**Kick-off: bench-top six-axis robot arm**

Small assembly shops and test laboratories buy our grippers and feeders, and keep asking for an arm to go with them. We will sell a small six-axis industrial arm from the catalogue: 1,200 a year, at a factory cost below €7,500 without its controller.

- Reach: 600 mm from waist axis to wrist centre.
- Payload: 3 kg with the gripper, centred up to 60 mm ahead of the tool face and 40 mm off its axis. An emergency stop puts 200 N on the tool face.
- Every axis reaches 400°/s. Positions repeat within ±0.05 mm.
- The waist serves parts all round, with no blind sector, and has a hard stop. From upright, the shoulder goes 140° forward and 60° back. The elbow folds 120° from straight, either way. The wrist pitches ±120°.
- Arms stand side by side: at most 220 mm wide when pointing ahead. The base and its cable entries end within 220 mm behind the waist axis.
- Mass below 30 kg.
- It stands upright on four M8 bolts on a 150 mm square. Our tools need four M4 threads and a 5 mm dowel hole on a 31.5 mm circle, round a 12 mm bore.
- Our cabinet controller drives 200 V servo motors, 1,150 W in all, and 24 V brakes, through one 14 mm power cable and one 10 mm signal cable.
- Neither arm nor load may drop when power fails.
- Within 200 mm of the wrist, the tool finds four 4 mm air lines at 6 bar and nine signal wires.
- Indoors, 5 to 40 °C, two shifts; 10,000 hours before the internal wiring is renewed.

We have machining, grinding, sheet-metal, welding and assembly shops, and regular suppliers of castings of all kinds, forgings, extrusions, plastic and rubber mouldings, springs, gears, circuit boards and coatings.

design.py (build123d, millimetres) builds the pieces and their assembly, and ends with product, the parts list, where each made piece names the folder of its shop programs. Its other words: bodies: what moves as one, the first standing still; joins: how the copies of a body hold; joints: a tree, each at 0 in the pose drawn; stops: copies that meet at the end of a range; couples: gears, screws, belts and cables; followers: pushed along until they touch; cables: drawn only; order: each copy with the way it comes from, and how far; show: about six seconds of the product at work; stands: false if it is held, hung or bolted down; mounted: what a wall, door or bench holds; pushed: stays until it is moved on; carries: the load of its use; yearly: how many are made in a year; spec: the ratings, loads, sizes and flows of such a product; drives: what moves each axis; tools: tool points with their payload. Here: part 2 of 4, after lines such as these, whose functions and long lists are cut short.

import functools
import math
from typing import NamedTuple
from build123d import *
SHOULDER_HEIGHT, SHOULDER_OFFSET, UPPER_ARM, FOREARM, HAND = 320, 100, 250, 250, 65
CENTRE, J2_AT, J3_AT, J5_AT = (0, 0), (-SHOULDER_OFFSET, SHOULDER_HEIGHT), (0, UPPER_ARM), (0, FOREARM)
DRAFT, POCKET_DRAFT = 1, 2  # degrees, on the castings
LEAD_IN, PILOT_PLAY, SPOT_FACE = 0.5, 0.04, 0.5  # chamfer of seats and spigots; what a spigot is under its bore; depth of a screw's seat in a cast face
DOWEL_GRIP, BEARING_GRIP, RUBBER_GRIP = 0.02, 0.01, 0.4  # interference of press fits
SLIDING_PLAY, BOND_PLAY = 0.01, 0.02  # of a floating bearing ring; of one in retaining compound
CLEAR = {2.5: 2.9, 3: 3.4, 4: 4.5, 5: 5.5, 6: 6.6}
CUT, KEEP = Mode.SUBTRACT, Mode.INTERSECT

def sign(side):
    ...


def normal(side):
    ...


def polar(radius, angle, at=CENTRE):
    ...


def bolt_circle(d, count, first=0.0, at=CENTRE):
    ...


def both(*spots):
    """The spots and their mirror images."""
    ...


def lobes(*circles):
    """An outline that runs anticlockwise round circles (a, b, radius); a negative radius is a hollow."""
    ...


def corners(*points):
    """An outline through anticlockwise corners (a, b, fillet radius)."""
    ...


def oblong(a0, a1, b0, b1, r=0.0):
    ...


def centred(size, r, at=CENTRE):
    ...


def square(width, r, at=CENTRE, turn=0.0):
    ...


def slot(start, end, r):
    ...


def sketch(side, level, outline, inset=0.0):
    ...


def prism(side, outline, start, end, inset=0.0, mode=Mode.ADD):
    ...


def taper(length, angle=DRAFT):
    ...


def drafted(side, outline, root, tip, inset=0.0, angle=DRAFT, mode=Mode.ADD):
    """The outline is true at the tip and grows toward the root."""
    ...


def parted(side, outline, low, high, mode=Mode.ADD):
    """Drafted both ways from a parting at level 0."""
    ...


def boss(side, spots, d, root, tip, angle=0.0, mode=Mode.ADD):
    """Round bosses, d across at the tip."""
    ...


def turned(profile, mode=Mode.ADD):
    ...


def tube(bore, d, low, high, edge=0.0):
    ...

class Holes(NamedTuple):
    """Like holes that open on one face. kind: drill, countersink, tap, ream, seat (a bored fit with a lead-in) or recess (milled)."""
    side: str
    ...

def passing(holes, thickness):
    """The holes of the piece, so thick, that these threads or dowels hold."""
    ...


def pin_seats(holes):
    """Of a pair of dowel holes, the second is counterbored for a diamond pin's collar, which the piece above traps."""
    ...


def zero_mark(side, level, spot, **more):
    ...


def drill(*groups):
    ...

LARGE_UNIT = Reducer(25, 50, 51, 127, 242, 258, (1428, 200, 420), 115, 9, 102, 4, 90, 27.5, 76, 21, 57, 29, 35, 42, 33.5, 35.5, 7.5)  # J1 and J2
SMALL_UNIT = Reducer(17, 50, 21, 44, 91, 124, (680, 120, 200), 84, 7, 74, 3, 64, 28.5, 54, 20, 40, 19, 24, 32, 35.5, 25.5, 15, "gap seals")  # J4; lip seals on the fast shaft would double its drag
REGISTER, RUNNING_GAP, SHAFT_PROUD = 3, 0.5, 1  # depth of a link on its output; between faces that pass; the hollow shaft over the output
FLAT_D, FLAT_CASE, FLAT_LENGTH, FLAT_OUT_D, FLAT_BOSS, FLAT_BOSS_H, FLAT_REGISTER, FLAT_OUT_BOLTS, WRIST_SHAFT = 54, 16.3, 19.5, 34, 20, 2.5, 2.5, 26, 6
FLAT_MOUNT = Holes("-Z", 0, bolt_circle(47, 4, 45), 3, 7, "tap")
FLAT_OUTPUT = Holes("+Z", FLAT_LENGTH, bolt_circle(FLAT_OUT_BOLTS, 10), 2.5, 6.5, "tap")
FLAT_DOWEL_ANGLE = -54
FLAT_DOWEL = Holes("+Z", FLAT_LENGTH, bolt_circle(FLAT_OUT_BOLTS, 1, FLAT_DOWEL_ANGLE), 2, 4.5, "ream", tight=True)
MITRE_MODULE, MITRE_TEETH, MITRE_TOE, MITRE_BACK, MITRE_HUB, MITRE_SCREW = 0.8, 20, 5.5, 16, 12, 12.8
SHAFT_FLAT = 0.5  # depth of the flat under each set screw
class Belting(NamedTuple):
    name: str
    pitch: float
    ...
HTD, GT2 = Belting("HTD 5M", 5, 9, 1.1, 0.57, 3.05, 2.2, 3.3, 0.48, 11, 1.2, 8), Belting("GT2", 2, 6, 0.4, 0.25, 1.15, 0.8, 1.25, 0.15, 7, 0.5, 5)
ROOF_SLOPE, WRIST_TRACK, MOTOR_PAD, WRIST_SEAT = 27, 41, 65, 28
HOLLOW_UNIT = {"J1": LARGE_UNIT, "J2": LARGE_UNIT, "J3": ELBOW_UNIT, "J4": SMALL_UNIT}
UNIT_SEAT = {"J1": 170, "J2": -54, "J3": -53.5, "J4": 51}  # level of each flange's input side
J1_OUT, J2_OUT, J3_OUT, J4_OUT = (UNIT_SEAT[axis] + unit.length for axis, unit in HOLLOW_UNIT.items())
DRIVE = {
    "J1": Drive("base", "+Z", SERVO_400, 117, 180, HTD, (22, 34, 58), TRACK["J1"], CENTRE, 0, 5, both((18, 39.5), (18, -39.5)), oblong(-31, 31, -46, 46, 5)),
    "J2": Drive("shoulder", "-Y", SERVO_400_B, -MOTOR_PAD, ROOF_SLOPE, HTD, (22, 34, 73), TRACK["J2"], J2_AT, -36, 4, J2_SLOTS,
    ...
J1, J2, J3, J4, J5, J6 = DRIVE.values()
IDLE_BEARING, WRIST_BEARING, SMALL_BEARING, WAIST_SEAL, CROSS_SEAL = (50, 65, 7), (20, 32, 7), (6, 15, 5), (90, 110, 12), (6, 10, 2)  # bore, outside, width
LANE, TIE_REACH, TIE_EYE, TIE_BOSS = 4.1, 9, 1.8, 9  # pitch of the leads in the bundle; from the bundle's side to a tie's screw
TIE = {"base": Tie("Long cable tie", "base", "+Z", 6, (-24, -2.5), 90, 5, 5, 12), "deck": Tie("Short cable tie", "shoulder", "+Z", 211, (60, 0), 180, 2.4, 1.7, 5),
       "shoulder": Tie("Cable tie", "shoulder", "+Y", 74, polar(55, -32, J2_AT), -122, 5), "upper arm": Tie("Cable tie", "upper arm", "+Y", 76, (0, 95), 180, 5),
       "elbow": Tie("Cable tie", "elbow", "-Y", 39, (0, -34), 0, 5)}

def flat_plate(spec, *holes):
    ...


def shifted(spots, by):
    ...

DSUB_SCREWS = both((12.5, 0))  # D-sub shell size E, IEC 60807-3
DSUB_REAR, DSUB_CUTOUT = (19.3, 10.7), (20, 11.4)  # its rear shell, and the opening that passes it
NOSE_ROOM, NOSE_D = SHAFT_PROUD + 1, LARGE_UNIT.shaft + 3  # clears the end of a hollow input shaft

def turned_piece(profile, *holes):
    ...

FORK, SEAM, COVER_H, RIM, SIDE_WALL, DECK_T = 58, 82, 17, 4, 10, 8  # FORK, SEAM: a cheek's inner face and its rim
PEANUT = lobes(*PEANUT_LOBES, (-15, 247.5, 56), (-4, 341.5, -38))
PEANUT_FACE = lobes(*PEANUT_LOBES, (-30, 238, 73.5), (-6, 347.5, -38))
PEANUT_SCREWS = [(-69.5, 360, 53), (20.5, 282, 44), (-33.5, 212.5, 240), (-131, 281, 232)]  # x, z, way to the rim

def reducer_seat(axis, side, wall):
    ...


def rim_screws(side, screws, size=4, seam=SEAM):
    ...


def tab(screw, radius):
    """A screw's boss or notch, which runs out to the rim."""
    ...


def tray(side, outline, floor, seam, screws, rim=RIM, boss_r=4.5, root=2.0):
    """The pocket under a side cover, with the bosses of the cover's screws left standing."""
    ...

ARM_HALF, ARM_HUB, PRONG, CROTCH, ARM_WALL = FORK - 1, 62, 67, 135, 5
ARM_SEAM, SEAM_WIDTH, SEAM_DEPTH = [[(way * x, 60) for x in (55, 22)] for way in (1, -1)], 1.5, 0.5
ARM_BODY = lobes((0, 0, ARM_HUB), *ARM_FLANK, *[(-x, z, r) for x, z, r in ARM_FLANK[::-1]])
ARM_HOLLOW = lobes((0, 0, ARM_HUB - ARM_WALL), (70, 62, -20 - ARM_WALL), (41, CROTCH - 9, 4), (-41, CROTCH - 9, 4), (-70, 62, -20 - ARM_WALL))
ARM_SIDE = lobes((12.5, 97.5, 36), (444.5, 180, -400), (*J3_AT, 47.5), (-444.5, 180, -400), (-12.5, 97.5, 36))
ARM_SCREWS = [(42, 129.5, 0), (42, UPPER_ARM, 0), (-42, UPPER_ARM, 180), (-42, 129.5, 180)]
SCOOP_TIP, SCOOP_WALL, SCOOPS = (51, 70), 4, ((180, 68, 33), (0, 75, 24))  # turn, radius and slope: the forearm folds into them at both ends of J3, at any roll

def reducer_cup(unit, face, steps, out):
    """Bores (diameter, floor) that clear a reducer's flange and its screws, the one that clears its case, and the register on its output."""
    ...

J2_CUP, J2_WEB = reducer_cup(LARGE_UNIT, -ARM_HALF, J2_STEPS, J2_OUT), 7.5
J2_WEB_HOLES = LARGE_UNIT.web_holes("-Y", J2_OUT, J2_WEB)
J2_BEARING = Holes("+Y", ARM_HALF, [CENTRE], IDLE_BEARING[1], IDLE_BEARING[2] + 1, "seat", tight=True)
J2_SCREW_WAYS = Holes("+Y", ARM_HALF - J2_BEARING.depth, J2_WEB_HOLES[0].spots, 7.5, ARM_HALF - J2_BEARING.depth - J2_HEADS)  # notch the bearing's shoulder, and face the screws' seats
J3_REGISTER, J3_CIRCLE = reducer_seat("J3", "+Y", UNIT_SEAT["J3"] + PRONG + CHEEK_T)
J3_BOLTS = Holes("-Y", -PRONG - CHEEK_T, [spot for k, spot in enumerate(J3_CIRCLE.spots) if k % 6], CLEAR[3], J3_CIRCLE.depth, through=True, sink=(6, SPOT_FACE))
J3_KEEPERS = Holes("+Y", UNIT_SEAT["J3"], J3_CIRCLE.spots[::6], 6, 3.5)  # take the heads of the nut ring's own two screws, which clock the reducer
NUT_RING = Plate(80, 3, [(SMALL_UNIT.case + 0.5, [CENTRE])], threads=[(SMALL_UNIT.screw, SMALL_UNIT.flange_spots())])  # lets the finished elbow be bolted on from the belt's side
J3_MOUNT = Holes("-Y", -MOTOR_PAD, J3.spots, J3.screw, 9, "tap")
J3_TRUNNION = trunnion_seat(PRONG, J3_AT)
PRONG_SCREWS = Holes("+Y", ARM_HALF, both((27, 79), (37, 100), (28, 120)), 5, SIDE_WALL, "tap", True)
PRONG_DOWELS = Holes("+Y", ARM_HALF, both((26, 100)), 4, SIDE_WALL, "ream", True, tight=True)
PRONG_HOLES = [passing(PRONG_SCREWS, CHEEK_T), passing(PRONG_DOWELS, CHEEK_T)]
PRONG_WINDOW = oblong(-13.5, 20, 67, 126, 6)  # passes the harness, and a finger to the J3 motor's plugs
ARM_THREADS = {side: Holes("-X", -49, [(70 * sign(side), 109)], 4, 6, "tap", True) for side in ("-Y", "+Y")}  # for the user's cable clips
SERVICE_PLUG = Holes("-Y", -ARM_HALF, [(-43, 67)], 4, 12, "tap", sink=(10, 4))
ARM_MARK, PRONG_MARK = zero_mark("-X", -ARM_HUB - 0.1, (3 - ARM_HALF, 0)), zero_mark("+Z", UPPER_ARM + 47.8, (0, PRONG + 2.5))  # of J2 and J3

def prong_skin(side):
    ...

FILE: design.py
def scoops(grown=0.0):
    tip = Pos(SCOOP_TIP[0], 0, SCOOP_TIP[1])
    return [Rot(0, 0, turn) * tip * Rot(0, -slope, 0) * Pos(r, 0, -30) * Solid.make_cylinder(r + grown, 130) for turn, r, slope in SCOOPS]


def cast_seam(ends, level, mode=Mode.ADD):
    drafted("Y", slot(*ends, SEAM_WIDTH / 2), level, SEAM_DEPTH - ARM_HALF, angle=15, mode=mode)


@functools.cache
def upper_arm_skin():
    with BuildPart() as skin:
        parted("Y", ARM_BODY, -ARM_HALF, ARM_HALF)
        add(scoops(), mode=CUT)
        add(prong_skin("-Y"))
    return skin.part


@functools.cache
def upper_arm_room():
    inner = ARM_HALF - SIDE_WALL
    with BuildPart() as room:
        prism("Y", ARM_HOLLOW, -inner, inner)
        add(scoops(SCOOP_WALL), mode=CUT)
        boss("Y", [CENTRE], J2_CUP[0].d + 2 * ARM_WALL, -inner, J2_CUP[2].level + ARM_WALL, mode=CUT)  # the cup round the reducer
        boss("Y", [CENTRE], J2_CUP[2].d + 2 * ARM_WALL, -inner, J2_OUT + J2_WEB, mode=CUT)
        boss("Y", [CENTRE], LARGE_UNIT.shaft + 5, -ARM_HALF, 0)
        boss("Y", [CENTRE], IDLE_BEARING[1] - 5, 0, ARM_HALF + 4)
        prism("Y", square(J3.motor.width + 5, 5, J3.at), -MOTOR_PAD - 3, -inner)
        prism("Y", PRONG_WINDOW, inner - SIDE_WALL, ARM_HALF + 4)
    return room.part


def make_upper_arm():
    with BuildPart() as arm:
        add(upper_arm_skin())
        add(upper_arm_room(), mode=CUT)
        for ends in ARM_SEAM:
            prism("Y", slot(*ends, SEAM_WIDTH / 2), ARM_HALF, ARM_HALF - SEAM_DEPTH, mode=CUT)
            cast_seam(ends, -ARM_HALF, CUT)
        drill(*J2_CUP, *J2_WEB_HOLES, J2_BEARING, J2_SCREW_WAYS, J3_REGISTER, J3_BOLTS, J3_KEEPERS, J3_MOUNT)
        drill(rim_screws("-Y", ARM_SCREWS), PRONG_SCREWS, *pin_seats(PRONG_DOWELS), SERVICE_PLUG, ARM_THREADS["-Y"], ARM_MARK)
    return arm.part


def make_nut_ring():
    return flat_plate(NUT_RING)


def make_arm_prong():
    with BuildPart() as prong:
        add(prong_skin("+Y"))
        drafted("Y", PRONG_WINDOW, MOTOR_PAD, ARM_HALF, angle=POCKET_DRAFT, mode=CUT)
        drill(*J3_TRUNNION, *PRONG_HOLES, rim_screws("+Y", ARM_SCREWS), ARM_THREADS["+Y"], TIE["upper arm"].thread, PRONG_MARK)
    return prong.part


# ---------------------------------------------------------------- elbow
ELBOW_HALF, ELBOW_TOP, ELBOW_BOTTOM, ELBOW_FRONT, ELBOW_NOSE, ELBOW_REAR, ELBOW_WALL = 48, 49, -50, 60, 66, -87, 7
ELBOW_BOSS, NOSE_BOSS = 90, 93
ELBOW_FLAT, ELBOW_RIM, REAR_FACET = (-39, 36), 45.5, (22, -55)  # the sides are flat between these levels, and bevelled from there to the covers; at the rear the upper bevel starts lower
FLANGE_T, FLANGE_WEB, FLANGE_R, EAR_R, EAR_FILLET = 6, 4, 48, 6.5, 3.2
BULKHEAD = 43  # level of its inner face
ELBOW_PLAN = corners((-30, ELBOW_REAR, 4), (30, ELBOW_REAR, 4), (ELBOW_HALF, -76, 4), (ELBOW_HALF, ELBOW_FRONT, 4), (-ELBOW_HALF, ELBOW_FRONT, 4), (-ELBOW_HALF, -76, 4))
ELBOW_STEP = corners((10, -91, 0), (60, -91, 0), (60, -57, 0), (37, -66, 3), (36, -78, 3))
ELBOW_HOLLOW = corners((-70, -79, 0), (16, -79, 6), (28, -73, 4), (29, -63, 6), (38, -55, 3), (70, -55, 0), (70, BULKHEAD, 0), (-70, BULKHEAD, 0))
J4_WELL = Holes("+Z", ELBOW_NOSE, [CENTRE], SMALL_UNIT.d + 1, ELBOW_NOSE - UNIT_SEAT["J4"], "recess")
J4_SEAT = reducer_seat("J4", "+Z", UNIT_SEAT["J4"] - BULKHEAD)
J4_MOUNT = Holes("-Z", J4.seat + J4.motor.plate, J4.spots, J4.screw, 9, "tap", True)
LUG_END, LUG_ROOT = -63, -45.5
J3_BEARING = J2_BEARING._replace(level=PRONG - 1)
ELBOW_SEAT = Holes("-Y", -ELBOW_HALF, [CENTRE], 89, 9.5, "seat")
ELBOW_SCREWS = Holes("-Y", -ELBOW_HALF, both((39.5, 36.5), (21.5, 48), (39.5, -36.5), (21.5, -48)), 4, 8.8, "tap")
ELBOW_DOWEL = Holes("-Y", -ELBOW_HALF, [(0, -49)], 4, ELBOW_WALL, "ream", True, tight=True)
ELBOW_MARKS = zero_mark("+X", ELBOW_BOSS / 2, (J3_BEARING.level - 2.5, 0)), zero_mark("+X", NOSE_BOSS / 2, (0, ELBOW_NOSE - 2.5))  # of J3 and J4


def side_bevels(start, rim, low, high, inset=0.0):
    """Both sides fall from the level start to the cover's seat at rim."""
    for way in (1, -1):
        top, edge = Vector(start, way * (ELBOW_HALF - inset)), Vector(rim, way * (ELBOW_RIM - inset))
        first, last = top * 2 - edge, edge * 2 - top
        prism("Z", corners((first.X, first.Y, 0), (last.X, last.Y, 0), (last.X, first.Y, 0)), low, high, mode=CUT)


@functools.cache
def elbow_skin():
    with BuildPart() as skin:
        parted("X", ELBOW_PLAN, ELBOW_BOTTOM, ELBOW_TOP)
        prism("Y", ELBOW_STEP, -60, 60, mode=CUT)
        for start, rim in zip(ELBOW_FLAT, (ELBOW_BOTTOM, ELBOW_TOP)):
            side_bevels(start, rim, 2 * ELBOW_REAR, ELBOW_NOSE)
        side_bevels(REAR_FACET[0], ELBOW_TOP, 2 * ELBOW_REAR, REAR_FACET[1])
        boss("Y", [CENTRE], 2 * FLANGE_R, 0, -ELBOW_HALF)  # the flange's seat stands out of the bevels
        for x, z in ELBOW_SCREWS.spots[::4]:
            prism("Y", lobes((x, z, EAR_R), (0, z, EAR_R + 1), (-x, z, EAR_R), (0, z, EAR_R + 1)), 0, -ELBOW_HALF)
        prism("Y", square(200, 0), -ELBOW_HALF, -60, mode=CUT)
        boss("Y", [CENTRE], ELBOW_BOSS, 0, J3_BEARING.level)
        boss("Z", [CENTRE], NOSE_BOSS, ELBOW_FRONT - 10, ELBOW_NOSE)
    return skin.part


@functools.cache
def elbow_room():
    with BuildPart() as room:
        prism("X", ELBOW_PLAN, ELBOW_BOTTOM - 5, ELBOW_TOP + 7, ELBOW_WALL)
        prism("Y", ELBOW_HOLLOW, -60, 60, mode=KEEP)
        side_bevels(ELBOW_FLAT[0] + ELBOW_WALL, ELBOW_BOTTOM + 4, ELBOW_REAR, BULKHEAD, ELBOW_WALL)
        boss("Y", TIE["elbow"].thread.spots, TIE_BOSS, ELBOW_HALF, TIE["elbow"].seat, mode=CUT)
        boss("Y", [CENTRE], IDLE_BEARING[1] - 5, 0, J3_BEARING.level + 5)
    return room.part


def motor_lugs(stock=0.0):  # carry the J4 motor plate
    with BuildPart() as lugs:
        for way in (1, -1):
            points = [(LUG_END, 23 * way, 3), (LUG_ROOT, 23 * way, 0), (LUG_ROOT, 43 * way, 0), (-47, 43 * way, 0), (LUG_END, 34 * way, 3)]
            prism("Z", corners(*points[::way]), J4_MOUNT.level - stock, J4_MOUNT.level + J4_MOUNT.depth)
            prism("Z", oblong(ELBOW_BOTTOM, LUG_ROOT, *sorted((23 * way, 43 * way))), J4_MOUNT.level, BULKHEAD + 1)  # a rib to the bulkhead
        prism("Z", oblong(-50, 0, -60, 60), J4_MOUNT.level - 5, J4_MOUNT.level + 1, mode=CUT)
    return lugs.part


def make_elbow():
    with BuildPart() as elbow:
        add(elbow_skin())
        add(elbow_room(), mode=CUT)
        add(motor_lugs())
        drill(J4_WELL, *J4_SEAT, J4_MOUNT, J3_BEARING, ELBOW_SEAT, ELBOW_SCREWS, ELBOW_DOWEL, HEAD_COVER.threads, MOTOR_COVER.threads, TIE["elbow"].thread, *ELBOW_MARKS)
    return elbow.part


def eared_outline():
    """A disc with an ear at each screw, blended by fillets."""
    circles = []
    for x, z in sorted(ELBOW_SCREWS.spots, key=lambda spot: math.atan2(spot[1], spot[0])):
        far, angle, out = math.hypot(x, z), math.degrees(math.atan2(z, x)), FLANGE_R + EAR_FILLET
        apart = math.degrees(math.acos((far ** 2 + out ** 2 - (EAR_R + EAR_FILLET + 0.05) ** 2) / (2 * far * out)))
        before, after = ((*polar(out + 0.01, angle + way * apart), -EAR_FILLET) for way in (-1, 1))
        circles += [(x, z, EAR_R), after, (0, 0, FLANGE_R)] if len(circles) % 6 else [before, (x, z, EAR_R), after]
    return lobes(*circles)


FLANGE_FACE = -ELBOW_HALF - FLANGE_T
EAR_HOLES = passing(ELBOW_SCREWS, FLANGE_T)._replace(sink=(8, 2.5))
J3_RING = UNIT_SEAT["J3"] + SMALL_UNIT.flange
TIP_GAP = 1  # behind the nut ring, where its screws' tips pass
FLANGE_CUP = reducer_cup(SMALL_UNIT, FLANGE_FACE, [(SMALL_UNIT.d + 1, J3_RING + RUNNING_GAP), (NUT_RING.outline + 1.5, J3_RING + NUT_RING.thickness + TIP_GAP)], J3_OUT)
FLANGE_WAY, FLANGE_WEB_HOLES = Holes("-Y", J3_OUT, [CENTRE], SMALL_UNIT.shaft + 2, FLANGE_WEB, "recess", True), SMALL_UNIT.web_holes("-Y", J3_OUT, FLANGE_WEB)
FLANGE_SPIGOT, FLANGE_TIP, FLANGE_HUB = ELBOW_SEAT.level + ELBOW_SEAT.depth - RUNNING_GAP, J3_OUT + FLANGE_WEB, 73
FLANGE_RELIEF = -SMALL_UNIT.case / 2 - RUNNING_GAP, UNIT_SEAT["J4"] - SMALL_UNIT.depth - 0.3  # y and z of the step that clears the J4 reducer's case
EAR_RIB, EAR_RIB_T = oblong(-10.5, 10.5, 44, 53, 1.5), 3  # between the two front ears
DOWEL_EAR = slot(ELBOW_DOWEL.spots[0], (0, -40), 4.5)


def make_elbow_flange():
    with BuildPart() as flange:
        prism("Y", eared_outline(), FLANGE_FACE, -ELBOW_HALF)
        prism("Y", DOWEL_EAR, FLANGE_FACE, -ELBOW_HALF)
        prism("Y", EAR_RIB, -ELBOW_HALF - EAR_RIB_T, -ELBOW_HALF)
        boss("Y", [CENTRE], ELBOW_SEAT.d - PILOT_PLAY, -ELBOW_HALF, FLANGE_SPIGOT)
        chamfer(flange.edges().sort_by(Axis.Y)[-1], LEAD_IN)
        boss("Y", [CENTRE], FLANGE_HUB, FLANGE_SPIGOT, FLANGE_TIP)
        prism("Y", oblong(-40, 40, FLANGE_RELIEF[1], 40), FLANGE_RELIEF[0], FLANGE_TIP, mode=CUT)
        drill(*FLANGE_CUP, FLANGE_WAY, *FLANGE_WEB_HOLES, EAR_HOLES, passing(ELBOW_DOWEL, FLANGE_T))
    return flange.part


# ---------------------------------------------------------------- forearm
FORE_ROOT, FORE_FLOOR, WRIST_FORK, FORE_SEAM, FORE_CHEEK, FORE_SILL = 68, 181, 31, 43, 5, 83
FORE_SIDE = lobes((37, FORE_ROOT + 6, 6), (28, 168, 15), (180.5, 232, -150), (*J5_AT, 30.5), (-180.5, 232, -150), (-28, 168, 15), (-23, 141, 20), (-74, 102, -40), (-29, FORE_ROOT + 5, 5))
FORE_SCREWS = [(0, FOREARM + 26.5, 90), (26.5, 236, 0), (-26.5, 236, 180), (38, 173, 10), (-38, 173, 170), (0, FORE_ROOT + 4, 270)]
FORE_HOLLOW = corners((-29.5, FORE_SILL, 2), (38.5, FORE_SILL, 3), (38.5, 167, 3), (34, 174.5, 3), (-34, 174.5, 3), (-38.5, 167, 3), (-38.5, 139, 10), (-29.5, 106, 20))
PLATE_WINDOW = corners((-21, 88, 3), (37.2, 88, 3), (37.2, 164, 4), (22.5, 164, 3), (22.5, 173.5, 3), (-22.5, 173.5, 3), (-22.5, 164, 3), (-37.2, 164, 4), (-37.2, 140, 6), (-21, 106, 6))  # lets the J6 motor out
HUB_PILOT, LEDGE_SEAT, LEDGE_TOP, LEDGE_TILT, HOSE_Z = 34, -35, 99, 20, 90
LEDGE = Pos(LEDGE_SEAT, 0, LEDGE_TOP) * Rot(0, -LEDGE_TILT, 0)  # leans out with the wall above it, so that a hooded plug and the tool's hoses pass that wall
LEDGE_USER, LEDGE_PORTS = (-9.5, 6), [(-7.5, y) for y in (-24.5, -15, 27, 36.5)]
# The root is screwed to the J4 output from above. The forearm's socket then comes down over it, and is screwed to it from both sides
ROOT_HALF, ROOT_TOP, ROOT_CORNER, ROOT_LEDGE, ROOT_ROOM = 28.5, 80, 5, 3, 0.1  # ROOT_ROOM: at each free side, so that the screwed faces seat first
ROOT_PLAN, ROOT_SOCKET = oblong(ROOT_ROOM - ROOT_HALF, ROOT_HALF - ROOT_ROOM, -WRIST_FORK, WRIST_FORK, ROOT_CORNER + 0.5), oblong(-ROOT_HALF, ROOT_HALF, -FORE_SEAM, WRIST_FORK, ROOT_CORNER)
ROOT_REGISTER, ROOT_GUIDE = Holes("-Z", FORE_ROOT, [CENTRE], SMALL_UNIT.out_d, REGISTER, "seat"), Holes("+Z", ROOT_TOP, [CENTRE], 25, ROOT_TOP - J4_OUT, "seat", True)
ROOT_HOLES = SMALL_UNIT.web_holes("+Z", ROOT_TOP, ROOT_TOP - J4_OUT, (6.5, 3.2))[0]  # counterbores to DIN 974-1
ROOT_PIN = Holes("-Z", J4_OUT, SMALL_UNIT.dowel.spots, SMALL_UNIT.dowel.d, 4, "ream")  # ends under the counterbores beside it
# The J4 sleeve's head is guided in the root and takes the harness bush; its flange is screwed down
ROLL_SLEEVE_SCREWS = Holes("+Z", ROOT_TOP, bolt_circle(31.5, 3, 90), 3, 5, "tap")
ROLL_SLEEVE_HOLES, ROLL_SLEEVE_BORE, ROLL_SLEEVE_D, ROLL_SLEEVE_END, ROLL_FLANGE = passing(ROLL_SLEEVE_SCREWS, 2), 16.3, 18, 7.5, 38
BUSH_D, BUSH_SEAT = 22, J4_OUT + NOSE_ROOM + 1.5
ROLL_SLEEVE = [(ROLL_SLEEVE_BORE, ROLL_SLEEVE_END, 0.3), (ROLL_SLEEVE_D, ROLL_SLEEVE_END, 0.3), (ROLL_SLEEVE_D, J4_OUT + NOSE_ROOM), (ROOT_GUIDE.d - PILOT_PLAY, J4_OUT + NOSE_ROOM, LEAD_IN),
               (ROOT_GUIDE.d - PILOT_PLAY, ROOT_TOP), (ROLL_FLANGE, ROOT_TOP), (ROLL_FLANGE, ROLL_SLEEVE_HOLES.level, 0.3), (BUSH_D, ROLL_SLEEVE_HOLES.level, 1), (BUSH_D, BUSH_SEAT),
               (ROLL_SLEEVE_BORE, BUSH_SEAT, 0.3)]
ROOT_SCREWS = {side: Holes(side, sign(side) * WRIST_FORK, both((20, 76), (11, 76)), 4, 6.6, "tap") for side in ("-Y", "+Y")}
ROOT_BOLTS = {side: passing(threads, FORE_CHEEK)._replace(sink=(7.5, SPOT_FACE)) for side, threads in ROOT_SCREWS.items()}
PLATE_SCREWS = Holes("-Y", -WRIST_FORK, [(34, 83), (-26, 99), (28, 172), (-28, 172)], 4, 8.2, "tap")
PLATE_DOWELS = Holes("-Y", -WRIST_FORK, [(0, 177.7), (33, 75)], 3, 5.5, "ream", tight=True)
PLATE_HOLES = [passing(PLATE_SCREWS, FORE_CHEEK), passing(PLATE_DOWELS, FORE_CHEEK)]
CASE_RELIEF, CASE_RELIEF_D, CASE_RELIEF_DEPTH = both((12, FORE_ROOT - 4)), 10, 2  # milled into the plate's cast edge, where it passes the J4 reducer's case
J5_MOUNT, J6_MOUNT = (Holes(drive.side, drive.seat, drive.spots, drive.screw, 8, "tap", True) for drive in (J5, J6))
LEDGE_SCREWS = Holes("-X", LEDGE_SEAT, [(-14, 74), (22, 74)], 3, -ROOT_HALF - LEDGE_SEAT, "tap", True)
LEDGE_WAYS = Holes("-X", LEDGE_SEAT, [(y, HOSE_Z) for _, y in LEDGE_PORTS], 7, 6.5, through=True)
USER_WAY = Holes("-X", LEDGE_SEAT, [(LEDGE_USER[1], 85.5)], 5, 9.5, through=True)


def hub_seat(side):
    level = sign(side) * (WRIST_FORK + FORE_CHEEK)
    return [Holes(side, level, [J5_AT], HUB_PILOT, FORE_CHEEK, "seat", True), Holes(side, level, shifted(FLAT_MOUNT.spots, J5_AT), CLEAR[3], FORE_CHEEK, through=True)]


def fore_tray(side):
    return tray(side, FORE_SIDE, WRIST_FORK + FORE_CHEEK, FORE_SEAM, FORE_SCREWS, 3.3, 3.5, 0.6)


@functools.cache
def forearm_skin():
    with BuildPart() as skin:
        parted("Y", FORE_SIDE, -WRIST_FORK, FORE_SEAM)
        prism("X", corners((-50, FORE_FLOOR, 0), (WRIST_FORK, FORE_FLOOR, 6), (WRIST_FORK, 300, 0), (-50, 300, 0)), -60, 60, mode=CUT)
        floor = skin.faces().filter_by(Plane.XY).sort_by(Axis.Z)[-1]
        fillet([edge for edge in floor.edges() if abs(edge.center().X) > 30], 2.5)
        add(fore_tray("+Y"), mode=CUT)
        prism("X", corners((-WRIST_FORK, FORE_ROOT, 0), (FORE_SEAM, FORE_ROOT, 0), (FORE_SEAM, LEDGE_TOP, 0), (0, LEDGE_TOP + 1, 0), (-WRIST_FORK, LEDGE_TOP, 0)), LEDGE_SEAT, LEDGE_SEAT + 4)
    return skin.part


@functools.cache
def forearm_room():
    def to_wall(spot, radius):
        return slot(spot, (math.copysign(50, spot[0]), spot[1]), radius)

    with BuildPart() as room:
        prism("Y", FORE_HOLLOW, -WRIST_FORK - 4, FORE_SEAM + 4)
        for spot in PLATE_SCREWS.spots:
            prism("Y", to_wall(spot, 4.5), -50, -WRIST_FORK + 13, mode=CUT)
        prism("Z", ROOT_SOCKET, FORE_ROOT - 14, FORE_SILL, ROOT_LEDGE)
        for mount in (J5_MOUNT, J6_MOUNT):
            for spot in mount.spots:
                inner = mount.level - sign(mount.side) * mount.depth
                prism("Y", to_wall(spot, 5), inner, mount.level - sign(mount.side), mode=CUT)
                boss("Y", [spot], 9, inner, mount.level, mode=CUT)
        for screw in FORE_SCREWS[3:5]:
            prism("Y", tab(screw, 4), WRIST_FORK, 50, mode=CUT)
    return room.part


def make_forearm():
    with BuildPart() as forearm:
        add(forearm_skin())
        add(forearm_room(), mode=CUT)
        prism("Z", square(200, 0), FORE_ROOT, 0, mode=CUT)
        prism("Z", ROOT_SOCKET, FORE_ROOT, ROOT_TOP, mode=CUT)
        drill(ROOT_BOLTS["+Y"], *hub_seat("+Y"), PLATE_SCREWS, *pin_seats(PLATE_DOWELS), J5_MOUNT, J6_MOUNT, LEDGE_SCREWS, LEDGE_WAYS, USER_WAY, rim_screws("+Y", FORE_SCREWS, 3, FORE_SEAM))
    return forearm.part


def make_forearm_root():
    with BuildPart() as root:
        prism("Z", ROOT_PLAN, FORE_ROOT, ROOT_TOP)
        chamfer(root.edges().group_by(Axis.Z)[-1], LEAD_IN)
        drill(ROOT_REGISTER, ROOT_GUIDE, ROOT_HOLES, ROOT_PIN, ROLL_SLEEVE_SCREWS, *ROOT_SCREWS.values())
    return root.part


def make_roll_sleeve():
    return turned_piece(ROLL_SLEEVE, ROLL_SLEEVE_HOLES)


@functools.cache
def forearm_plate_skin():
    with BuildPart() as plate:
        drafted("Y", FORE_SIDE, -WRIST_FORK, -FORE_SEAM)
        add(fore_tray("-Y"), mode=CUT)
        drafted("Y", PLATE_WINDOW, -WRIST_FORK - FORE_CHEEK, -WRIST_FORK, angle=POCKET_DRAFT, mode=CUT)
    return plate.part


def make_forearm_plate():
    with BuildPart() as plate:
        add(forearm_plate_skin())
        prism("Y", slot(*CASE_RELIEF, CASE_RELIEF_D / 2), -WRIST_FORK, -WRIST_FORK - CASE_RELIEF_DEPTH, mode=CUT)
        drill(*hub_seat("-Y"), *PLATE_HOLES, ROOT_BOLTS["-Y"], FOREARM_COVER.threads)
    return plate.part


# The ledge that carries the tool's air ports and socket
LEDGE_OUT = -50
LEDGE_PLAN = corners((LEDGE_SEAT, -FORE_SEAM, 0), (LEDGE_SEAT, FORE_SEAM, 0), (-46, FORE_SEAM, 2), (-54, 0, 120), (-46, -FORE_SEAM, 2))
LEDGE_BEVEL, BEVEL_ANGLE = (-44.5, FORE_ROOT), 22
BEVEL = Pos(LEDGE_BEVEL[0], 0, LEDGE_BEVEL[1]) * Rot(0, -BEVEL_ANGLE, 0)
PORT_THREADS = Holes("+Z", 0, LEDGE_PORTS, 5, 6.5, "tap", on=LEDGE)
BARB_THREADS = Holes("+X", LEDGE_SEAT, LEDGE_WAYS.spots, 3, 4, "tap")  # open into the ports
USER_SCREWS = Holes("+Z", 0, [(LEDGE_USER[0], LEDGE_USER[1] + a) for a, _ in DSUB_SCREWS], 3, 6, "tap", on=LEDGE)
USER_POCKET, USER_DEPTH = centred(DSUB_CUTOUT[::-1], 3.2, LEDGE_USER), 12
WIRE_LEVELS, WIRE_DEPTH = (75, 91), 9
WIRE_ROOM = oblong(LEDGE_USER[1] - 10, LEDGE_USER[1] + 10, *WIRE_LEVELS, 3.2)  # under the socket's solder cups, open to the seat: the cores turn and gather here
BLOCK_HOLES = Holes("-X", LEDGE_OUT, LEDGE_SCREWS.spots, CLEAR[3], LEDGE_SEAT - LEDGE_OUT, through=True, sink=(6, 10))
BLOCK_MARK = zero_mark("-X", 0, (0, 3), on=BEVEL)  # of J4

def make_port_block():
    with BuildPart() as block:
        prism("Z", LEDGE_PLAN, FORE_ROOT, LEDGE_TOP)
        extrude(BEVEL * sketch("X", 0, square(100, 0)), 20, dir=-Plane(BEVEL).x_dir, mode=CUT)
        extrude(LEDGE * sketch("Z", 0, square(100, 0)), 20, dir=Plane(LEDGE).z_dir, mode=CUT)
        extrude(LEDGE * sketch("Z", 0, USER_POCKET), USER_DEPTH, dir=-Plane(LEDGE).z_dir, mode=CUT)
        prism("X", WIRE_ROOM, LEDGE_SEAT, LEDGE_SEAT - WIRE_DEPTH, mode=CUT)
        drill(PORT_THREADS, BARB_THREADS, USER_SCREWS, BLOCK_HOLES, BLOCK_MARK)
    return block.part


# ---------------------------------------------------------------- wrist
WRIST_D, WRIST_HALF, NECK, HEAD_ROOT, TOOL_D, TOOL_T = 60, 12, 20, 35, 59, 5
J5_OUT, J6_OUT = WRIST_HALF - FLAT_REGISTER, HAND - TOOL_T
J5_SEAT_Y, J6_SEAT_Z = J5_OUT + FLAT_LENGTH, J6_OUT - FLAT_LENGTH
HEAD_TOP, HEAD_FLOOR = J6_OUT - 0.7, J6_SEAT_Z - FLAT_BOSS_H - RUNNING_GAP
WRIST_SIDE = lobes((0, 0, WRIST_D / 2), (NECK + 3, 24.5, -3), (NECK - 2, HEAD_ROOT + 3, 2), (2 - NECK, HEAD_ROOT + 3, 2), (-NECK - 3, 24.5, -3))
MARK_WIDTH, MARK_LENGTH, MARK_DEPTH = 2, 7, 0.6  # the zero mark of J6
GEAR_ROOM = Holes("-Y", -WRIST_HALF, [CENTRE], 36, WRIST_HALF + J5_OUT - 3, "seat")
CAP_SCREWS = Holes("-Y", -WRIST_HALF, bolt_circle(43, 4, 45), 2.5, 6, "tap")
PITCH_SEAT = [Holes("+Y", WRIST_HALF, [CENTRE], FLAT_OUT_D, FLAT_REGISTER, "seat"), Holes("+Y", J5_OUT, [CENTRE], 21, 3, through=True)]
PITCH_HOLES = Holes("+Y", J5_OUT, [(x, z) for x, z in FLAT_OUTPUT.spots if z < 10], CLEAR[2.5], 3, through=True)
PITCH_PIN = Holes("+Y", J5_OUT, FLAT_DOWEL.spots, FLAT_DOWEL.d, 3, "ream", True)
HEAD_BORES = [Holes("+Z", HEAD_TOP, [CENTRE], FLAT_D, HEAD_TOP - J6_SEAT_Z, "seat"), Holes("+Z", J6_SEAT_Z, [CENTRE], FLAT_BOSS + 1, J6_SEAT_Z - HEAD_FLOOR, "recess"),
              Holes("+Z", HEAD_FLOOR, [CENTRE], 10.5, 21.5, through=True), Holes("+Z", HEAD_FLOOR, [CENTRE], SMALL_BEARING[1], 16.5, "seat", tight=True)]
HEAD_HOLES = Holes("-Z", HEAD_ROOT - 1, FLAT_MOUNT.spots, CLEAR[3], J6_SEAT_Z - HEAD_ROOT + 1, through=True, sink=(6, 3.5))
GREASE_PLUG = Holes("-Z", -WRIST_D / 2 - 0.3, [(0, -2)], 5, 12.8, "tap", True)  # the gear room holds 6 g of lithium grease for the mitre gears, topped up here
WRIST_MARK = zero_mark("-X", -WRIST_D / 2 - 0.1, (WRIST_HALF - 3, 0))  # of J5


@functools.cache
def wrist_skin():
    with BuildPart() as skin:
        boss("Z", [CENTRE], WRIST_D, HEAD_ROOT - 1, HEAD_TOP)
        prism("X", corners((-40, 0, 0), (40, 0, 0), (40, HEAD_ROOT, 0), (0, HEAD_ROOT - taper(40), 0), (-40, HEAD_ROOT, 0)), -40, 40, mode=CUT)
        parted("Y", WRIST_SIDE, -WRIST_HALF, WRIST_HALF)
    return skin.part


def make_wrist_housing():
    with BuildPart() as wrist:
        add(wrist_skin())
        prism("Y", slot((0, HEAD_TOP - MARK_LENGTH), (0, HEAD_TOP + 1), MARK_WIDTH / 2), -WRIST_D, MARK_DEPTH - WRIST_D / 2, mode=CUT)
        drill(GEAR_ROOM, CAP_SCREWS, *PITCH_SEAT, PITCH_HOLES, PITCH_PIN, *HEAD_BORES, HEAD_HOLES, GREASE_PLUG, WRIST_MARK)
    return wrist.part


# Hubs, cap and cross shaft: z counts outward from the wrist centre
HUB_FACE, CAP_FLANGE, CAP_SHOULDER, CAP_LIP, CAP_END = WRIST_HALF + 0.5, 3, 20, 28.5, 31.5
HUB_FLOOR = CAP_SHOULDER + WRIST_BEARING[2] + 0.8  # the reducer locates J5, so the idle bearing's outer ring floats
# The gear room is shut by an O-ring on the cap's spigot, a lip seal on the cross shaft and a sealed bearing on the J6 shaft; the J5 output and the plug go in with sealant
CAP_SPIGOT, CAP_NOSE, CAP_RECESS, CAP_MOUTH = GEAR_ROOM.d - PILOT_PLAY, WRIST_HALF - 4.5, 19, 8.5
CAP_SEAL_FLOOR = CAP_LIP + CROSS_SEAL[2] + 0.2  # the seal stands clear of the bearing's inner ring
CAP_RING, CAP_GROOVE = (33, 1.5), (33.7, WRIST_HALF - 3, WRIST_HALF - 1)  # bore and cord; the groove's floor and flanks
HUB_BORE, CAP_BORE, CAP_JOURNAL = WRIST_BEARING[1] + SLIDING_PLAY, SMALL_BEARING[1] + BOND_PLAY, WRIST_BEARING[0] + BEARING_GRIP
HUB_OUTSIDE = [(WRIST_D, HUB_FACE, 0.3), (WRIST_D, WRIST_FORK, 0.3), (HUB_PILOT - PILOT_PLAY, WRIST_FORK), (HUB_PILOT - PILOT_PLAY, WRIST_FORK + 3, LEAD_IN)]
PITCH_HUB = [(FLAT_D, HUB_FACE, LEAD_IN), *HUB_OUTSIDE, (FLAT_BOSS + 1, WRIST_FORK + 3), (FLAT_BOSS + 1, J5_SEAT_Y), (FLAT_D, J5_SEAT_Y)]
PITCH_HUB_HOLES = Holes("+Z", WRIST_FORK, FLAT_MOUNT.spots, CLEAR[3], WRIST_FORK - J5_SEAT_Y, through=True)
PITCH_HUB_MARK = zero_mark("-X", -WRIST_D / 2, (0, HUB_FACE + 3))
IDLE_HUB = [(52, HUB_FACE, LEAD_IN), *HUB_OUTSIDE, (28, WRIST_FORK + 3), (28, HUB_FLOOR), (HUB_BORE, HUB_FLOOR), (HUB_BORE, CAP_SHOULDER - 1, LEAD_IN), (52, CAP_SHOULDER - 1)]
IDLE_HUB_THREADS = Holes("+Z", WRIST_FORK, FLAT_MOUNT.spots, 3, 8, "tap")
WRIST_CAP = [(CAP_RECESS, CAP_NOSE, 2), (CAP_SPIGOT, CAP_NOSE, LEAD_IN), (CAP_SPIGOT, WRIST_HALF), (50, WRIST_HALF), (50, WRIST_HALF + CAP_FLANGE, 0.3), (23, WRIST_HALF + CAP_FLANGE),
             (23, CAP_SHOULDER), (CAP_JOURNAL, CAP_SHOULDER), (CAP_JOURNAL, CAP_END, 0.8), (CAP_MOUTH, CAP_END), (CAP_MOUTH, CAP_SEAL_FLOOR), (CROSS_SEAL[1], CAP_SEAL_FLOOR),
             (CROSS_SEAL[1], CAP_LIP, 0.3), (CAP_BORE, CAP_LIP), (CAP_BORE, MITRE_BACK - 0.5, 0.3), (CAP_RECESS, MITRE_BACK - 0.5)]
CAP_HOLES = Holes("+Z", WRIST_HALF + CAP_FLANGE, CAP_SCREWS.spots, CLEAR[2.5], CAP_FLANGE, through=True)
SHAFT_END = WRIST_TRACK + 4
COLLAR_LOW, COLLAR_HIGH = MITRE_BACK + SMALL_BEARING[2], CAP_LIP - SMALL_BEARING[2]
CROSS_JOURNALS = (MITRE_TOE, COLLAR_LOW), (COLLAR_HIGH, SHAFT_END)  # ground to k5
CROSS_SHAFT = [(0, MITRE_TOE), (WRIST_SHAFT, MITRE_TOE, 0.4), (WRIST_SHAFT, COLLAR_LOW), (7.6, COLLAR_LOW), (7.6, COLLAR_HIGH), (WRIST_SHAFT, COLLAR_HIGH), (WRIST_SHAFT, SHAFT_END, 0.4), (0, SHAFT_END)]
CROSS_FLATS, FLAT_WIDTH = (MITRE_SCREW, WRIST_TRACK - GT2.face / 2 - GT2.rim - GT2.hub / 2), 4
TOOL_BACK = J6_OUT - FLAT_REGISTER
TOOL_FLANGE = [(FLAT_OUT_D, TOOL_BACK, 0.3), (42, TOOL_BACK, 0.3), (42, J6_OUT), (TOOL_D, J6_OUT, LEAD_IN), (TOOL_D, HAND, LEAD_IN), (12, HAND, LEAD_IN), (12, J6_OUT), (FLAT_OUT_D, J6_OUT)]
TOOL_CIRCLE, TOOL_CLOCKING = 31.5, 27
TOOL_THREADS = Holes("+Z", HAND, bolt_circle(TOOL_CIRCLE, 4, 45), 4, HAND - TOOL_BACK, "tap", True)  # tool screws go in 5 at most
TOOL_DOWEL = Holes("+Z", HAND, bolt_circle(TOOL_CIRCLE, 1), 5, HAND - TOOL_BACK, "ream", True)
TOOL_HOLES = Holes("+Z", HAND, [bolt_circle(FLAT_OUT_BOLTS, 10, TOOL_CLOCKING)[k] for k in (0, 1, 2, 4, 5, 6, 7)], CLEAR[2.5], TOOL_T, through=True, sink=(5, 2.6))  # wider counterbores would crowd the tool threads
TOOL_PIN = Holes("-Z", J6_OUT, bolt_circle(FLAT_OUT_BOLTS, 1, TOOL_CLOCKING + FLAT_DOWEL_ANGLE), FLAT_DOWEL.d, 2.5, "ream")
TOOL_MARK = zero_mark("-Y", -TOOL_D / 2, (0, HAND - TOOL_T / 2))


def make_pitch_hub():
    return turned_piece(PITCH_HUB, PITCH_HUB_HOLES, PITCH_HUB_MARK)


def make_idle_hub():
    return turned_piece(IDLE_HUB, IDLE_HUB_THREADS)


def make_wrist_cap():
    with BuildPart() as cap:
        turned(WRIST_CAP)
        turned(tube(CAP_GROOVE[0], GEAR_ROOM.d, *CAP_GROOVE[1:]), CUT)
        drill(CAP_HOLES)
    return cap.part


def shaft_flat(d, low, high):
    prism("Z", oblong(d / 2 - SHAFT_FLAT, d, -d, d), low, high, mode=CUT)


def make_cross_shaft():
    with BuildPart() as shaft:
        turned(CROSS_SHAFT)
        for z in CROSS_FLATS:
            shaft_flat(WRIST_SHAFT, z - FLAT_WIDTH / 2, z + FLAT_WIDTH / 2)
    return shaft.part


def make_tool_flange():
    return turned_piece(TOOL_FLANGE, TOOL_THREADS, TOOL_DOWEL, TOOL_HOLES, TOOL_PIN, TOOL_MARK)


# ---------------------------------------------------------------- moulded covers
LAND = 1.6  # the upright band at a cover's rim
COVE, BOSS_ROOT = 2, 1.25  # inside radii between walls, and where a screw's boss meets them


class Cover(NamedTuple):
    """A shell that stands on a link's face. form(wall) is its outside, or with a wall its inside."""
    side: str
    seam: float
    form: object
    wall: float
    screws: list
    size: float
    seat: float  # thickness under a screw's head
    holes: tuple = ()
    root: float = 0  # fillet round the screws' bosses

    @property
    def threads(self):
        return rim_screws(self.side, self.screws, self.size, self.seam)

    def solid(self, wall=0.0):
        way, notch = sign(self.side), 1.25 * self.size
        with BuildPart() as notches:
            for screw in self.screws:
                drafted(self.side, tab(screw, notch + 0.8 * wall), way * (self.seam + 40), way * (self.seam + (0 if wall else self.seat)), angle=2)
        with BuildPart() as shape:
            add(self.form(wall))
            add(notches.part, mode=CUT)
            if wall and self.root:
                fillet([edge for edge in shape.edges(Select.NEW) if edge.center().dot(normal(self.side)) > self.seam + 0.1], self.root)
        return shape.part


def dished(rim, face, wall):
    """A side cover: a flat face on a wall that leans in."""
    lean, high = 22, COVER_H - wall
    inset = wall / math.cos(math.radians(lean))
    return loft([sketch("Y", -SEAM, rim, inset), sketch("Y", -SEAM - LAND, rim, inset + taper(LAND)), sketch("Y", -SEAM - high, face, inset + taper(high, lean))], ruled=True)


def shoulder_cover_form(wall):
    with BuildPart() as form:
        dished(PEANUT, PEANUT_FACE, wall)
        fillet(form.faces().sort_by(Axis.Y)[0].edges(), COVE if wall else 3.5)
    return form.part


def arm_cover_form(wall):
    top = (-SEAM - COVER_H + 1.1 * wall, UPPER_ARM + 29)
    with BuildPart() as form:
        dished(ARM_SIDE, ARM_SIDE, wall)
        prism("X", corners((*polar(-20, 65, top), 0), (*polar(25, 65, top), 0), (-130, 320, 0)), -60, 60, mode=CUT)  # the bevel at the elbow end
        fillet([edge for face in form.faces() if face.normal_at().Y < -0.8 for edge in face.edges()], 3.5 - wall)
    return form.part


def forearm_cover_form(wall):
    foot = corners((-32.5, 69.5, 4), (41.5, 69.5, 5), (41.5, 171, 4), (37, 181, 4), (-37, 181, 4), (-41.5, 171, 4), (-41.5, 140, 8), (-32.5, 105, 8))
    top = corners((-28, 70.5, 4), (31, 70.5, 5), (31, 161, 4), (28, 166, 4), (-28, 166, 4), (-31, 161, 4), (-31, 140, 8), (-28, 105, 8))
    face, step = wall - FORE_SEAM - 5, 181 - wall
    blend = corners((face + 0.1, step + 9, 0), (face, step, 24), (face - 4.3, step - 8, 0), (face + 1, step - 8, 0), (face + 1, step + 9, 0))
    with BuildPart() as hollow:  # the step runs out into the fork's cheek
        prism("X", blend, -40, 40)
        drafted("Y", oblong(-31, 31, 160, 200), face + 1, face - 5, wall, 35, KEEP)
    with BuildPart() as form:
        drafted("Y", FORE_SIDE, -FORE_SEAM, -FORE_SEAM - 5 + wall, 0.1 + wall)
        loft([sketch("Y", -FORE_SEAM - 5 + wall, foot, wall), sketch("Y", -FORE_SEAM - 13.5 + wall, top, 0.7 * wall)], ruled=True)
        fillet(form.faces().sort_by(Axis.Y)[0].edges(), 3 - wall)
        add(hollow.part)
    return form.part


def head_cover_form(wall):
    rim, land = oblong(-ELBOW_RIM, ELBOW_RIM, -61, ELBOW_FRONT - 1, 6), 2.5
    with BuildPart() as form:
        loft([sketch("X", ELBOW_TOP, rim, wall), sketch("X", ELBOW_TOP + land - 0.5 * wall, rim, wall + taper(land)), sketch("X", HEAD_ROOF - wall, oblong(-31, 31, -57, 31, 6), 0.7 * wall)], ruled=True)
        fillet(form.faces().sort_by(Axis.X)[-1].edges(), 3.3 - wall)
    with BuildPart() as plinth:
        drafted("X", PLINTH, ELBOW_TOP, LAMP.level - wall, wall, POCKET_DRAFT)
        fillet(plinth.faces().sort_by(Axis.X)[-1].edges(), 3 - wall)
        add(form.part)
    return plinth.part


def motor_cover_form(wall):
    def plan(half, back, rear, front, nose):
        r = 6 if wall else 4
        return corners((-back, rear, r), (back, rear, r), (half, rear + 11, r), (half, front, r), (0, front + nose, 30), (-half, front, r), (-half, rear + 11, r))

    rim = plan(ELBOW_RIM, 30, ELBOW_REAR, 58, 2)
    land = [] if wall else [sketch("X", ELBOW_BOTTOM - LAND, rim, taper(LAND))]
    with BuildPart() as form:
        loft([sketch("X", ELBOW_BOTTOM, rim, wall), *land, sketch("X", -76 + 0.6 * wall, plan(ELBOW_RIM - 0.5, 29, -76, 27, 8), wall),
              sketch("X", -82 + wall, plan(34, 16, -66, 19, 2), 0.5 * wall)], ruled=True)
        roof, eaves, *_ = form.edges().filter_by(lambda edge: edge.bounding_box().size.X < 0.01).group_by(Axis.X, tol_digits=2)
        fillet(roof + eaves if wall else roof, COVE if wall else 3.3)
    return form.part


HEAD_ROOF, PLINTH = 61, oblong(16, 42, -60, -26, 5)  # the lamp stands on a plinth at the idle side
LAMP = Holes("+X", HEAD_ROOF + 0.5, [(28, -37)], 8.2, 2.5, through=True)
SHOULDER_COVER = Cover("-Y", SEAM, shoulder_cover_form, 2.5, PEANUT_SCREWS, 4, 3.3, root=BOSS_ROOT)
ARM_COVER = Cover("-Y", SEAM, arm_cover_form, 2.5, ARM_SCREWS, 4, 3.3)
FOREARM_COVER = Cover("-Y", FORE_SEAM, forearm_cover_form, 2, FORE_SCREWS, 3, 2.4)
HEAD_COVER = Cover("+X", ELBOW_TOP, head_cover_form, 2.5, [(26, 55, 90), (10, -58, 270), (-26, 55, 90), (-26, -58, 270)], 3, 2.4, (LAMP,))
MOTOR_COVER = Cover("-X", -ELBOW_BOTTOM, motor_cover_form, 2.5, [(42, -26, 0), (42, -58, 0), (-42, -26, 180), (-42, -58, 180)], 3, 2.4, root=BOSS_ROOT)


def moulded(spec):
    with BuildPart() as cover:
        add(spec.solid())
        add(spec.solid(spec.wall), mode=CUT)
        drill(passing(spec.threads, spec.seat), *spec.holes)
    return cover.part


def other_hand(piece):
    with BuildPart() as twin:
        mirror(piece, Plane.XZ)
    return twin.part


def make_shoulder_belt_cover():
    return moulded(SHOULDER_COVER)


def make_shoulder_cable_cover():
    return other_hand(make_shoulder_belt_cover())


def make_arm_cover():
    return moulded(ARM_COVER)


def make_forearm_left_cover():
    return moulded(FOREARM_COVER)


def make_forearm_right_cover():
    return other_hand(make_forearm_left_cover())


def make_elbow_head_cover():
    return moulded(HEAD_COVER)


def make_elbow_motor_cover():
    return moulded(MOTOR_COVER)


# ---------------------------------------------------------------- pulleys and belts
PULLEY_WEB = 4


def groove(belting, teeth, angle=0.0):
    """A groove's outline: a round bottom, flanks that flare, and rounded tips that run out through the rim."""
    rim = belting.outside(teeth) / 2
    beside = math.degrees(math.asin((belting.mouth / 2 + belting.tip) / (rim - belting.tip)))
    left, right = ((*polar(rim - belting.tip + 0.02, angle + way * beside), -belting.tip) for way in (1, -1))
    outer = [(*polar(rim + 0.25, angle + way * 0.98 * 180 / teeth), 0) for way in (-1, 1)]
    return lobes((*polar(rim - belting.depth + belting.groove / 2, angle), belting.groove / 2), right, outer[0], (*polar(rim + 3, angle), 0), outer[1], left)


def grooves(belting, teeth, low):
    extrude([sketch("Z", low, groove(belting, teeth, 360 * k / teeth)) for k in range(teeth)], belting.face, dir=(0, 0, 1), mode=CUT)


def reducer_pulley(axis):
    """Profile, screw holes and the level where the teeth begin; z = 0 bears on the reducer's input end."""
    unit, outside = HOLLOW_UNIT[axis], HTD.outside(DRIVE[axis].teeth[1])
    low = unit.depth + RUNNING_GAP - unit.in_end
    high = low + HTD.face
    profile = [(unit.in_d, low, 0.3), (outside, low), (outside, high, 0.3), (unit.in_d, high), (unit.in_d, PULLEY_WEB), (unit.bore, PULLEY_WEB), (unit.bore, 0), (unit.in_d, 0)]
    return profile, Holes("+Z", PULLEY_WEB, unit.input.spots, CLEAR[3], PULLEY_WEB, through=True), low


def make_reducer_pulley(axis):
    profile, holes, low = reducer_pulley(axis)
    with BuildPart() as pulley:
        turned(profile)
        grooves(HTD, DRIVE[axis].teeth[1], low)
        drill(holes)
    return pulley.part


def make_waist_pulley():  # of J1 and J2
    return make_reducer_pulley("J1")


def make_elbow_pulley():  # of J3 and J4
    return make_reducer_pulley("J3")


def set_screw_hole(bore, outside, z):
    return Holes("+X", outside / 2, [(0, z)], 4 if bore > 10 else 3, (outside - bore) / 2 + SHAFT_FLAT, "tap", True)


class StockPulley(NamedTuple):
    """A bought pulley. The belt runs on z = 0; hub is 1 or -1 for the side of its hub."""
    belting: Belting
    teeth: int
    bore: float
    hub: int

    @property
    def set_screws(self):
        """One on the shaft's flat, and one square to it."""
        hole = set_screw_hole(self.bore, self.bore + 10, self.hub * (self.belting.face / 2 + self.belting.rim + self.belting.hub / 2))
        return hole, hole._replace(side="+Y")


MOTOR_PULLEY = {axis: StockPulley(drive.belting, drive.teeth[0], drive.motor.shaft, -1 if drive.belting is HTD else 1) for axis, drive in DRIVE.items()}
WRIST_PULLEY = {axis: StockPulley(GT2, DRIVE[axis].teeth[1], WRIST_SHAFT, -1) for axis in ("J5", "J6")}


def make_stock_pulley(spec):
    half, outside = spec.belting.face / 2, spec.belting.outside(spec.teeth)
    with BuildPart() as pulley:
        Cylinder(outside / 2, spec.belting.face)
        grooves(spec.belting, spec.teeth, -half)
        for way in (1, -1):
            boss("Z", [CENTRE], outside + 2 + spec.belting.depth, way * half, way * (half + spec.belting.rim))
        boss("Z", [CENTRE], spec.bore + 10, spec.hub * half, spec.hub * (half + spec.belting.rim + spec.belting.hub))
        Hole(spec.bore / 2)
        drill(*spec.set_screws)
    return pulley.part


def belt_run(drive):
    """Pitch radii of the driven and the motor pulley, the lean of a straight run, and its length."""
    motor, driven = (drive.belting.radius(teeth) for teeth in drive.teeth[:2])
    lean = math.asin((driven - motor) / drive.span)
    return driven, motor, lean, drive.span * math.cos(lean)


def mesh_angles(drive):
    """Where a groove of the driven and of the motor pulley takes a tooth of the belt."""
    _, motor, lean, run = belt_run(drive)
    start = drive.heading + 90 - math.degrees(lean)
    return start, start + math.degrees(run % drive.belting.pitch / motor)


def make_belt(axis):
    drive = DRIVE[axis]
    form, (driven, motor, lean, run) = drive.belting, belt_run(drive)
    wrap = motor * (math.pi - 2 * lean)

    def along(s, out):  # clockwise from the top of the driven pulley
        s %= form.pitch * drive.teeth[2]
        share = min(s / run, 1, max(0, (2 * run + wrap - s) / run))
        turn = min(max(s - run, 0), wrap) / motor + max(s - 2 * run - wrap, 0) / driven
        return (*polar(driven + (motor - driven) * share + out, 90 - math.degrees(lean + turn), (drive.span * share, 0)), -form.width / 2)

    half, low, high = 0.49 * form.groove, 0.94 * form.land, form.land + 0.94 * form.depth
    tooth = (-half, low), (-0.96 * half, high - 0.85 * half), (0, high), (0.96 * half, high - 0.85 * half), (half, low), (form.pitch - half, low)
    teeth = []
    for k in range(drive.teeth[2]):
        root, flank, crest, other_flank, other_root, following = (along(k * form.pitch + s, -depth) for s, depth in tooth)
        teeth += [Edge.make_line(root, flank), Edge.make_three_point_arc(flank, crest, other_flank), Edge.make_line(other_flank, other_root), Edge.make_line(other_root, following)]
    with BuildPart() as belt:
        back = sketch("Z", -form.width / 2, lobes((0, 0, driven), (drive.span, 0, motor)), -form.back)
        extrude(Face(back.outer_wire(), [Wire(teeth)]), form.width, dir=(0, 0, 1))
    return belt.part


# ---------------------------------------------------------------- motors, reducers, gears and bearings
BOUGHT_PILOT, AIR_GAP, TAIL = 0.02, 0.6, 6  # an h7 pilot under its size; play between a unit's parts, across; the rotor's tail shaft


def make_servo_stator(motor):
    rotor, nose = motor.width / 2 + AIR_GAP, motor.shaft + AIR_GAP
    with BuildPart() as stator:
        prism("Z", square(motor.width, motor.width / 4), -motor.flange, -motor.stator)
        boss("Z", motor.bolts, 2 * motor.screw, -motor.flange, -motor.stator, mode=CUT)
        prism("Z", square(motor.width, motor.width / 12), 0, -motor.flange)
        turned(tube(0, motor.pilot - BOUGHT_PILOT, -1, 2.5, 0.3))
        turned([(0, 3), (nose, 3), (nose, -9), (rotor, -9), (rotor, 7 - motor.stator), (TAIL + AIR_GAP, 7 - motor.stator), (TAIL + AIR_GAP, -motor.stator), (0, -motor.stator)], CUT)
        boss("Z", motor.bolts, CLEAR[motor.screw], 0, -motor.flange, mode=CUT)
        plug = motor.socket(1)  # the power leads run in a duct to their keyed plug
        prism("Z", oblong(plug.X - 5, plug.X - 1, plug.Y - 3, plug.Y + 3), -motor.stator, plug.Z)
        prism("X", keyed_plug(plug), plug.X - 9, plug.X)
    return stator.part


def keyed_plug(at):
    return corners((at.Y - 4.5, at.Z - 6, 0), (at.Y + 4.5, at.Z - 6, 3), (at.Y + 4.5, at.Z + 6, 0), (at.Y - 4.5, at.Z + 6, 0))


def make_servo_rotor(motor):
    rear, magnets = -motor.stator - motor.brake, motor.width / 2
    with BuildPart() as rotor:
        turned([(0, motor.reach), (motor.shaft, motor.reach, LEAD_IN), (motor.shaft, -9.3), (magnets, -9.3), (magnets, 7.3 - motor.stator), (TAIL, 7.3 - motor.stator), (TAIL, rear - 4), (14, rear - 4), (14, rear - 5), (0, rear - 5)])
        if motor.brake:  # friction disc
            boss("Z", [CENTRE], 0.7 * motor.width, -motor.stator - 3, -motor.stator - 6)
        shaft_flat(motor.shaft, 5, motor.reach)
    return rotor.part


def make_servo_brake(motor):
    top, plug = -motor.stator, motor.socket(1)
    with BuildPart() as brake:
        turned(tube(TAIL + AIR_GAP, motor.width - 4, top - motor.brake, top))
        boss("Z", [CENTRE], 0.7 * motor.width + 1, top - 2.8, top - 6.2, mode=CUT)
        prism("Z", oblong(plug.X - 5, plug.X, plug.Y - 3, plug.Y + 3), top, top - motor.brake, mode=CUT)
    return brake.part


def make_servo_encoder(motor):
    top, plug = -motor.stator - motor.brake, motor.socket(-1)
    with BuildPart() as encoder:
        turned([(16, top), (0.8 * motor.width, top), (0.8 * motor.width, top - motor.encoder, 2), (0, top - motor.encoder), (0, top - 6), (16, top - 6)])
        prism("Z", oblong(plug.X - 9, plug.X, -30, 30), top, top - motor.encoder, mode=CUT)
        prism("X", keyed_plug(plug), plug.X - 9, plug.X)
    return encoder.part


def wave_gear(unit):
    """Pitch diameter of the teeth, and the levels of the flexspline's brim and top."""
    return 2.54 * unit.size, 8 - unit.depth, unit.length - 2 * unit.screw - 4


def make_reducer_flexspline(unit):
    """The case and its flange, with the hat, the outer race of the crossed roller bearing and the input cover."""
    teeth, brim, top = wave_gear(unit)
    case, d, race, way = unit.case - BOUGHT_PILOT, unit.d - BOUGHT_PILOT, unit.out_d + AIR_GAP, unit.shaft + AIR_GAP
    front = unit.length - REGISTER - RUNNING_GAP
    holes = Holes("+Z", unit.flange, unit.flange_spots(), unit.screw + 0.5, unit.flange, through=True)
    return turned_piece([(way, -unit.depth), (case, -unit.depth, LEAD_IN), (case, 0), (d, 0, LEAD_IN), (d, unit.flange, LEAD_IN), (case, unit.flange), (case, front, LEAD_IN), (race, front),
                         (race, brim), (teeth, brim), (teeth, top), (teeth - 1.2, top), (teeth - 1.2, brim), (way, brim)], holes)


def make_reducer_output(unit):
    """The circular spline, with the inner race and the output face."""
    teeth, _, top = wave_gear(unit)
    d, way = unit.out_d - BOUGHT_PILOT, unit.shaft + AIR_GAP
    return turned_piece([(teeth + AIR_GAP, top - 12), (d, top - 12), (d, unit.length, 0.3), (way, unit.length), (way, top + 1), (teeth + AIR_GAP, top + 1)], unit.output, unit.dowel)


def make_reducer_wave_generator(unit):
    teeth, _, top = wave_gear(unit)
    end, cam, nose = unit.in_d - BOUGHT_PILOT, teeth - 1.2 - AIR_GAP, unit.length + SHAFT_PROUD
    return turned_piece([(unit.bore, -unit.in_end), (end, -unit.in_end, LEAD_IN), (end, -unit.depth - 0.3), (unit.shaft, -unit.depth - 0.3), (unit.shaft, top - 5), (cam, top - 5), (cam, top),
                         (unit.shaft, top), (unit.shaft, nose), (unit.bore, nose)], unit.input)


def make_flat_reducer_housing():
    d = FLAT_D - BOUGHT_PILOT
    return turned_piece([(WRIST_SHAFT + AIR_GAP, -FLAT_BOSS_H), (FLAT_BOSS, -FLAT_BOSS_H, LEAD_IN), (FLAT_BOSS, 0), (d, 0, LEAD_IN), (d, FLAT_CASE), (FLAT_OUT_D + AIR_GAP, FLAT_CASE),
                         (FLAT_OUT_D + AIR_GAP, 11.3), (36.2, 11.3), (36.2, 1.5), (WRIST_SHAFT + AIR_GAP, 1.5)], FLAT_MOUNT)


def make_flat_reducer_output():
    d = FLAT_OUT_D - BOUGHT_PILOT
    return turned_piece([(34.6, 1.8), (35.6, 1.8), (35.6, 11), (d, 11), (d, FLAT_LENGTH, 0.3), (3, FLAT_LENGTH), (3, 14), (0, 14), (0, 9), (34.6, 9)], FLAT_OUTPUT, FLAT_DOWEL)


def make_flat_wave_generator(reach):
    with BuildPart() as generator:
        turned([(0, -reach), (WRIST_SHAFT, -reach, 0.4), (WRIST_SHAFT, 1.8), (34, 1.8), (34, 6.8), (0, 6.8)])
        shaft_flat(WRIST_SHAFT, -reach, 13 - reach)
    return generator.part


MITRE_SET_SCREW = set_screw_hole(WRIST_SHAFT, MITRE_HUB, MITRE_SCREW)


def make_mitre_gear():
    """Straight teeth on a 45 degree pitch cone, whose apex is the origin."""
    pitch, pressure, backlash = MITRE_MODULE * MITRE_TEETH / 2, math.radians(20), 0.08
    virtual = pitch * math.sqrt(2)

    def flank(out):  # radius for each mm of height, and half the tooth's angle
        slope = math.acos(min(1, virtual * math.cos(pressure) / (virtual + out)))
        half = (math.pi * MITRE_MODULE / 2 - backlash) / (2 * virtual) + math.tan(pressure) - pressure - math.tan(slope) + slope
        return (virtual + out) / (virtual - out), math.degrees(half * math.sqrt(2))

    side = [flank(share * MITRE_MODULE) for share in (-1.25, 0, 1)]
    tooth = [(r, -angle) for r, angle in side] + side[::-1]
    with BuildPart() as gear:
        loft([Face(Wire.make_polygon([(*polar(r * z, angle + 360 * k / MITRE_TEETH), z) for k in range(MITRE_TEETH) for r, angle in tooth])) for z in (MITRE_TOE, pitch + 0.5)], ruled=True)
        boss("Z", [CENTRE], 2 * pitch + math.sqrt(2) * MITRE_MODULE, 0, MITRE_BACK, mode=KEEP)
        turned([(0, pitch), (MITRE_HUB, pitch), (MITRE_HUB, MITRE_BACK - 0.7), (8, MITRE_BACK - 0.7), (8, MITRE_BACK), (0, MITRE_BACK)])
        Hole(WRIST_SHAFT / 2)
        drill(MITRE_SET_SCREW)
    return gear.part
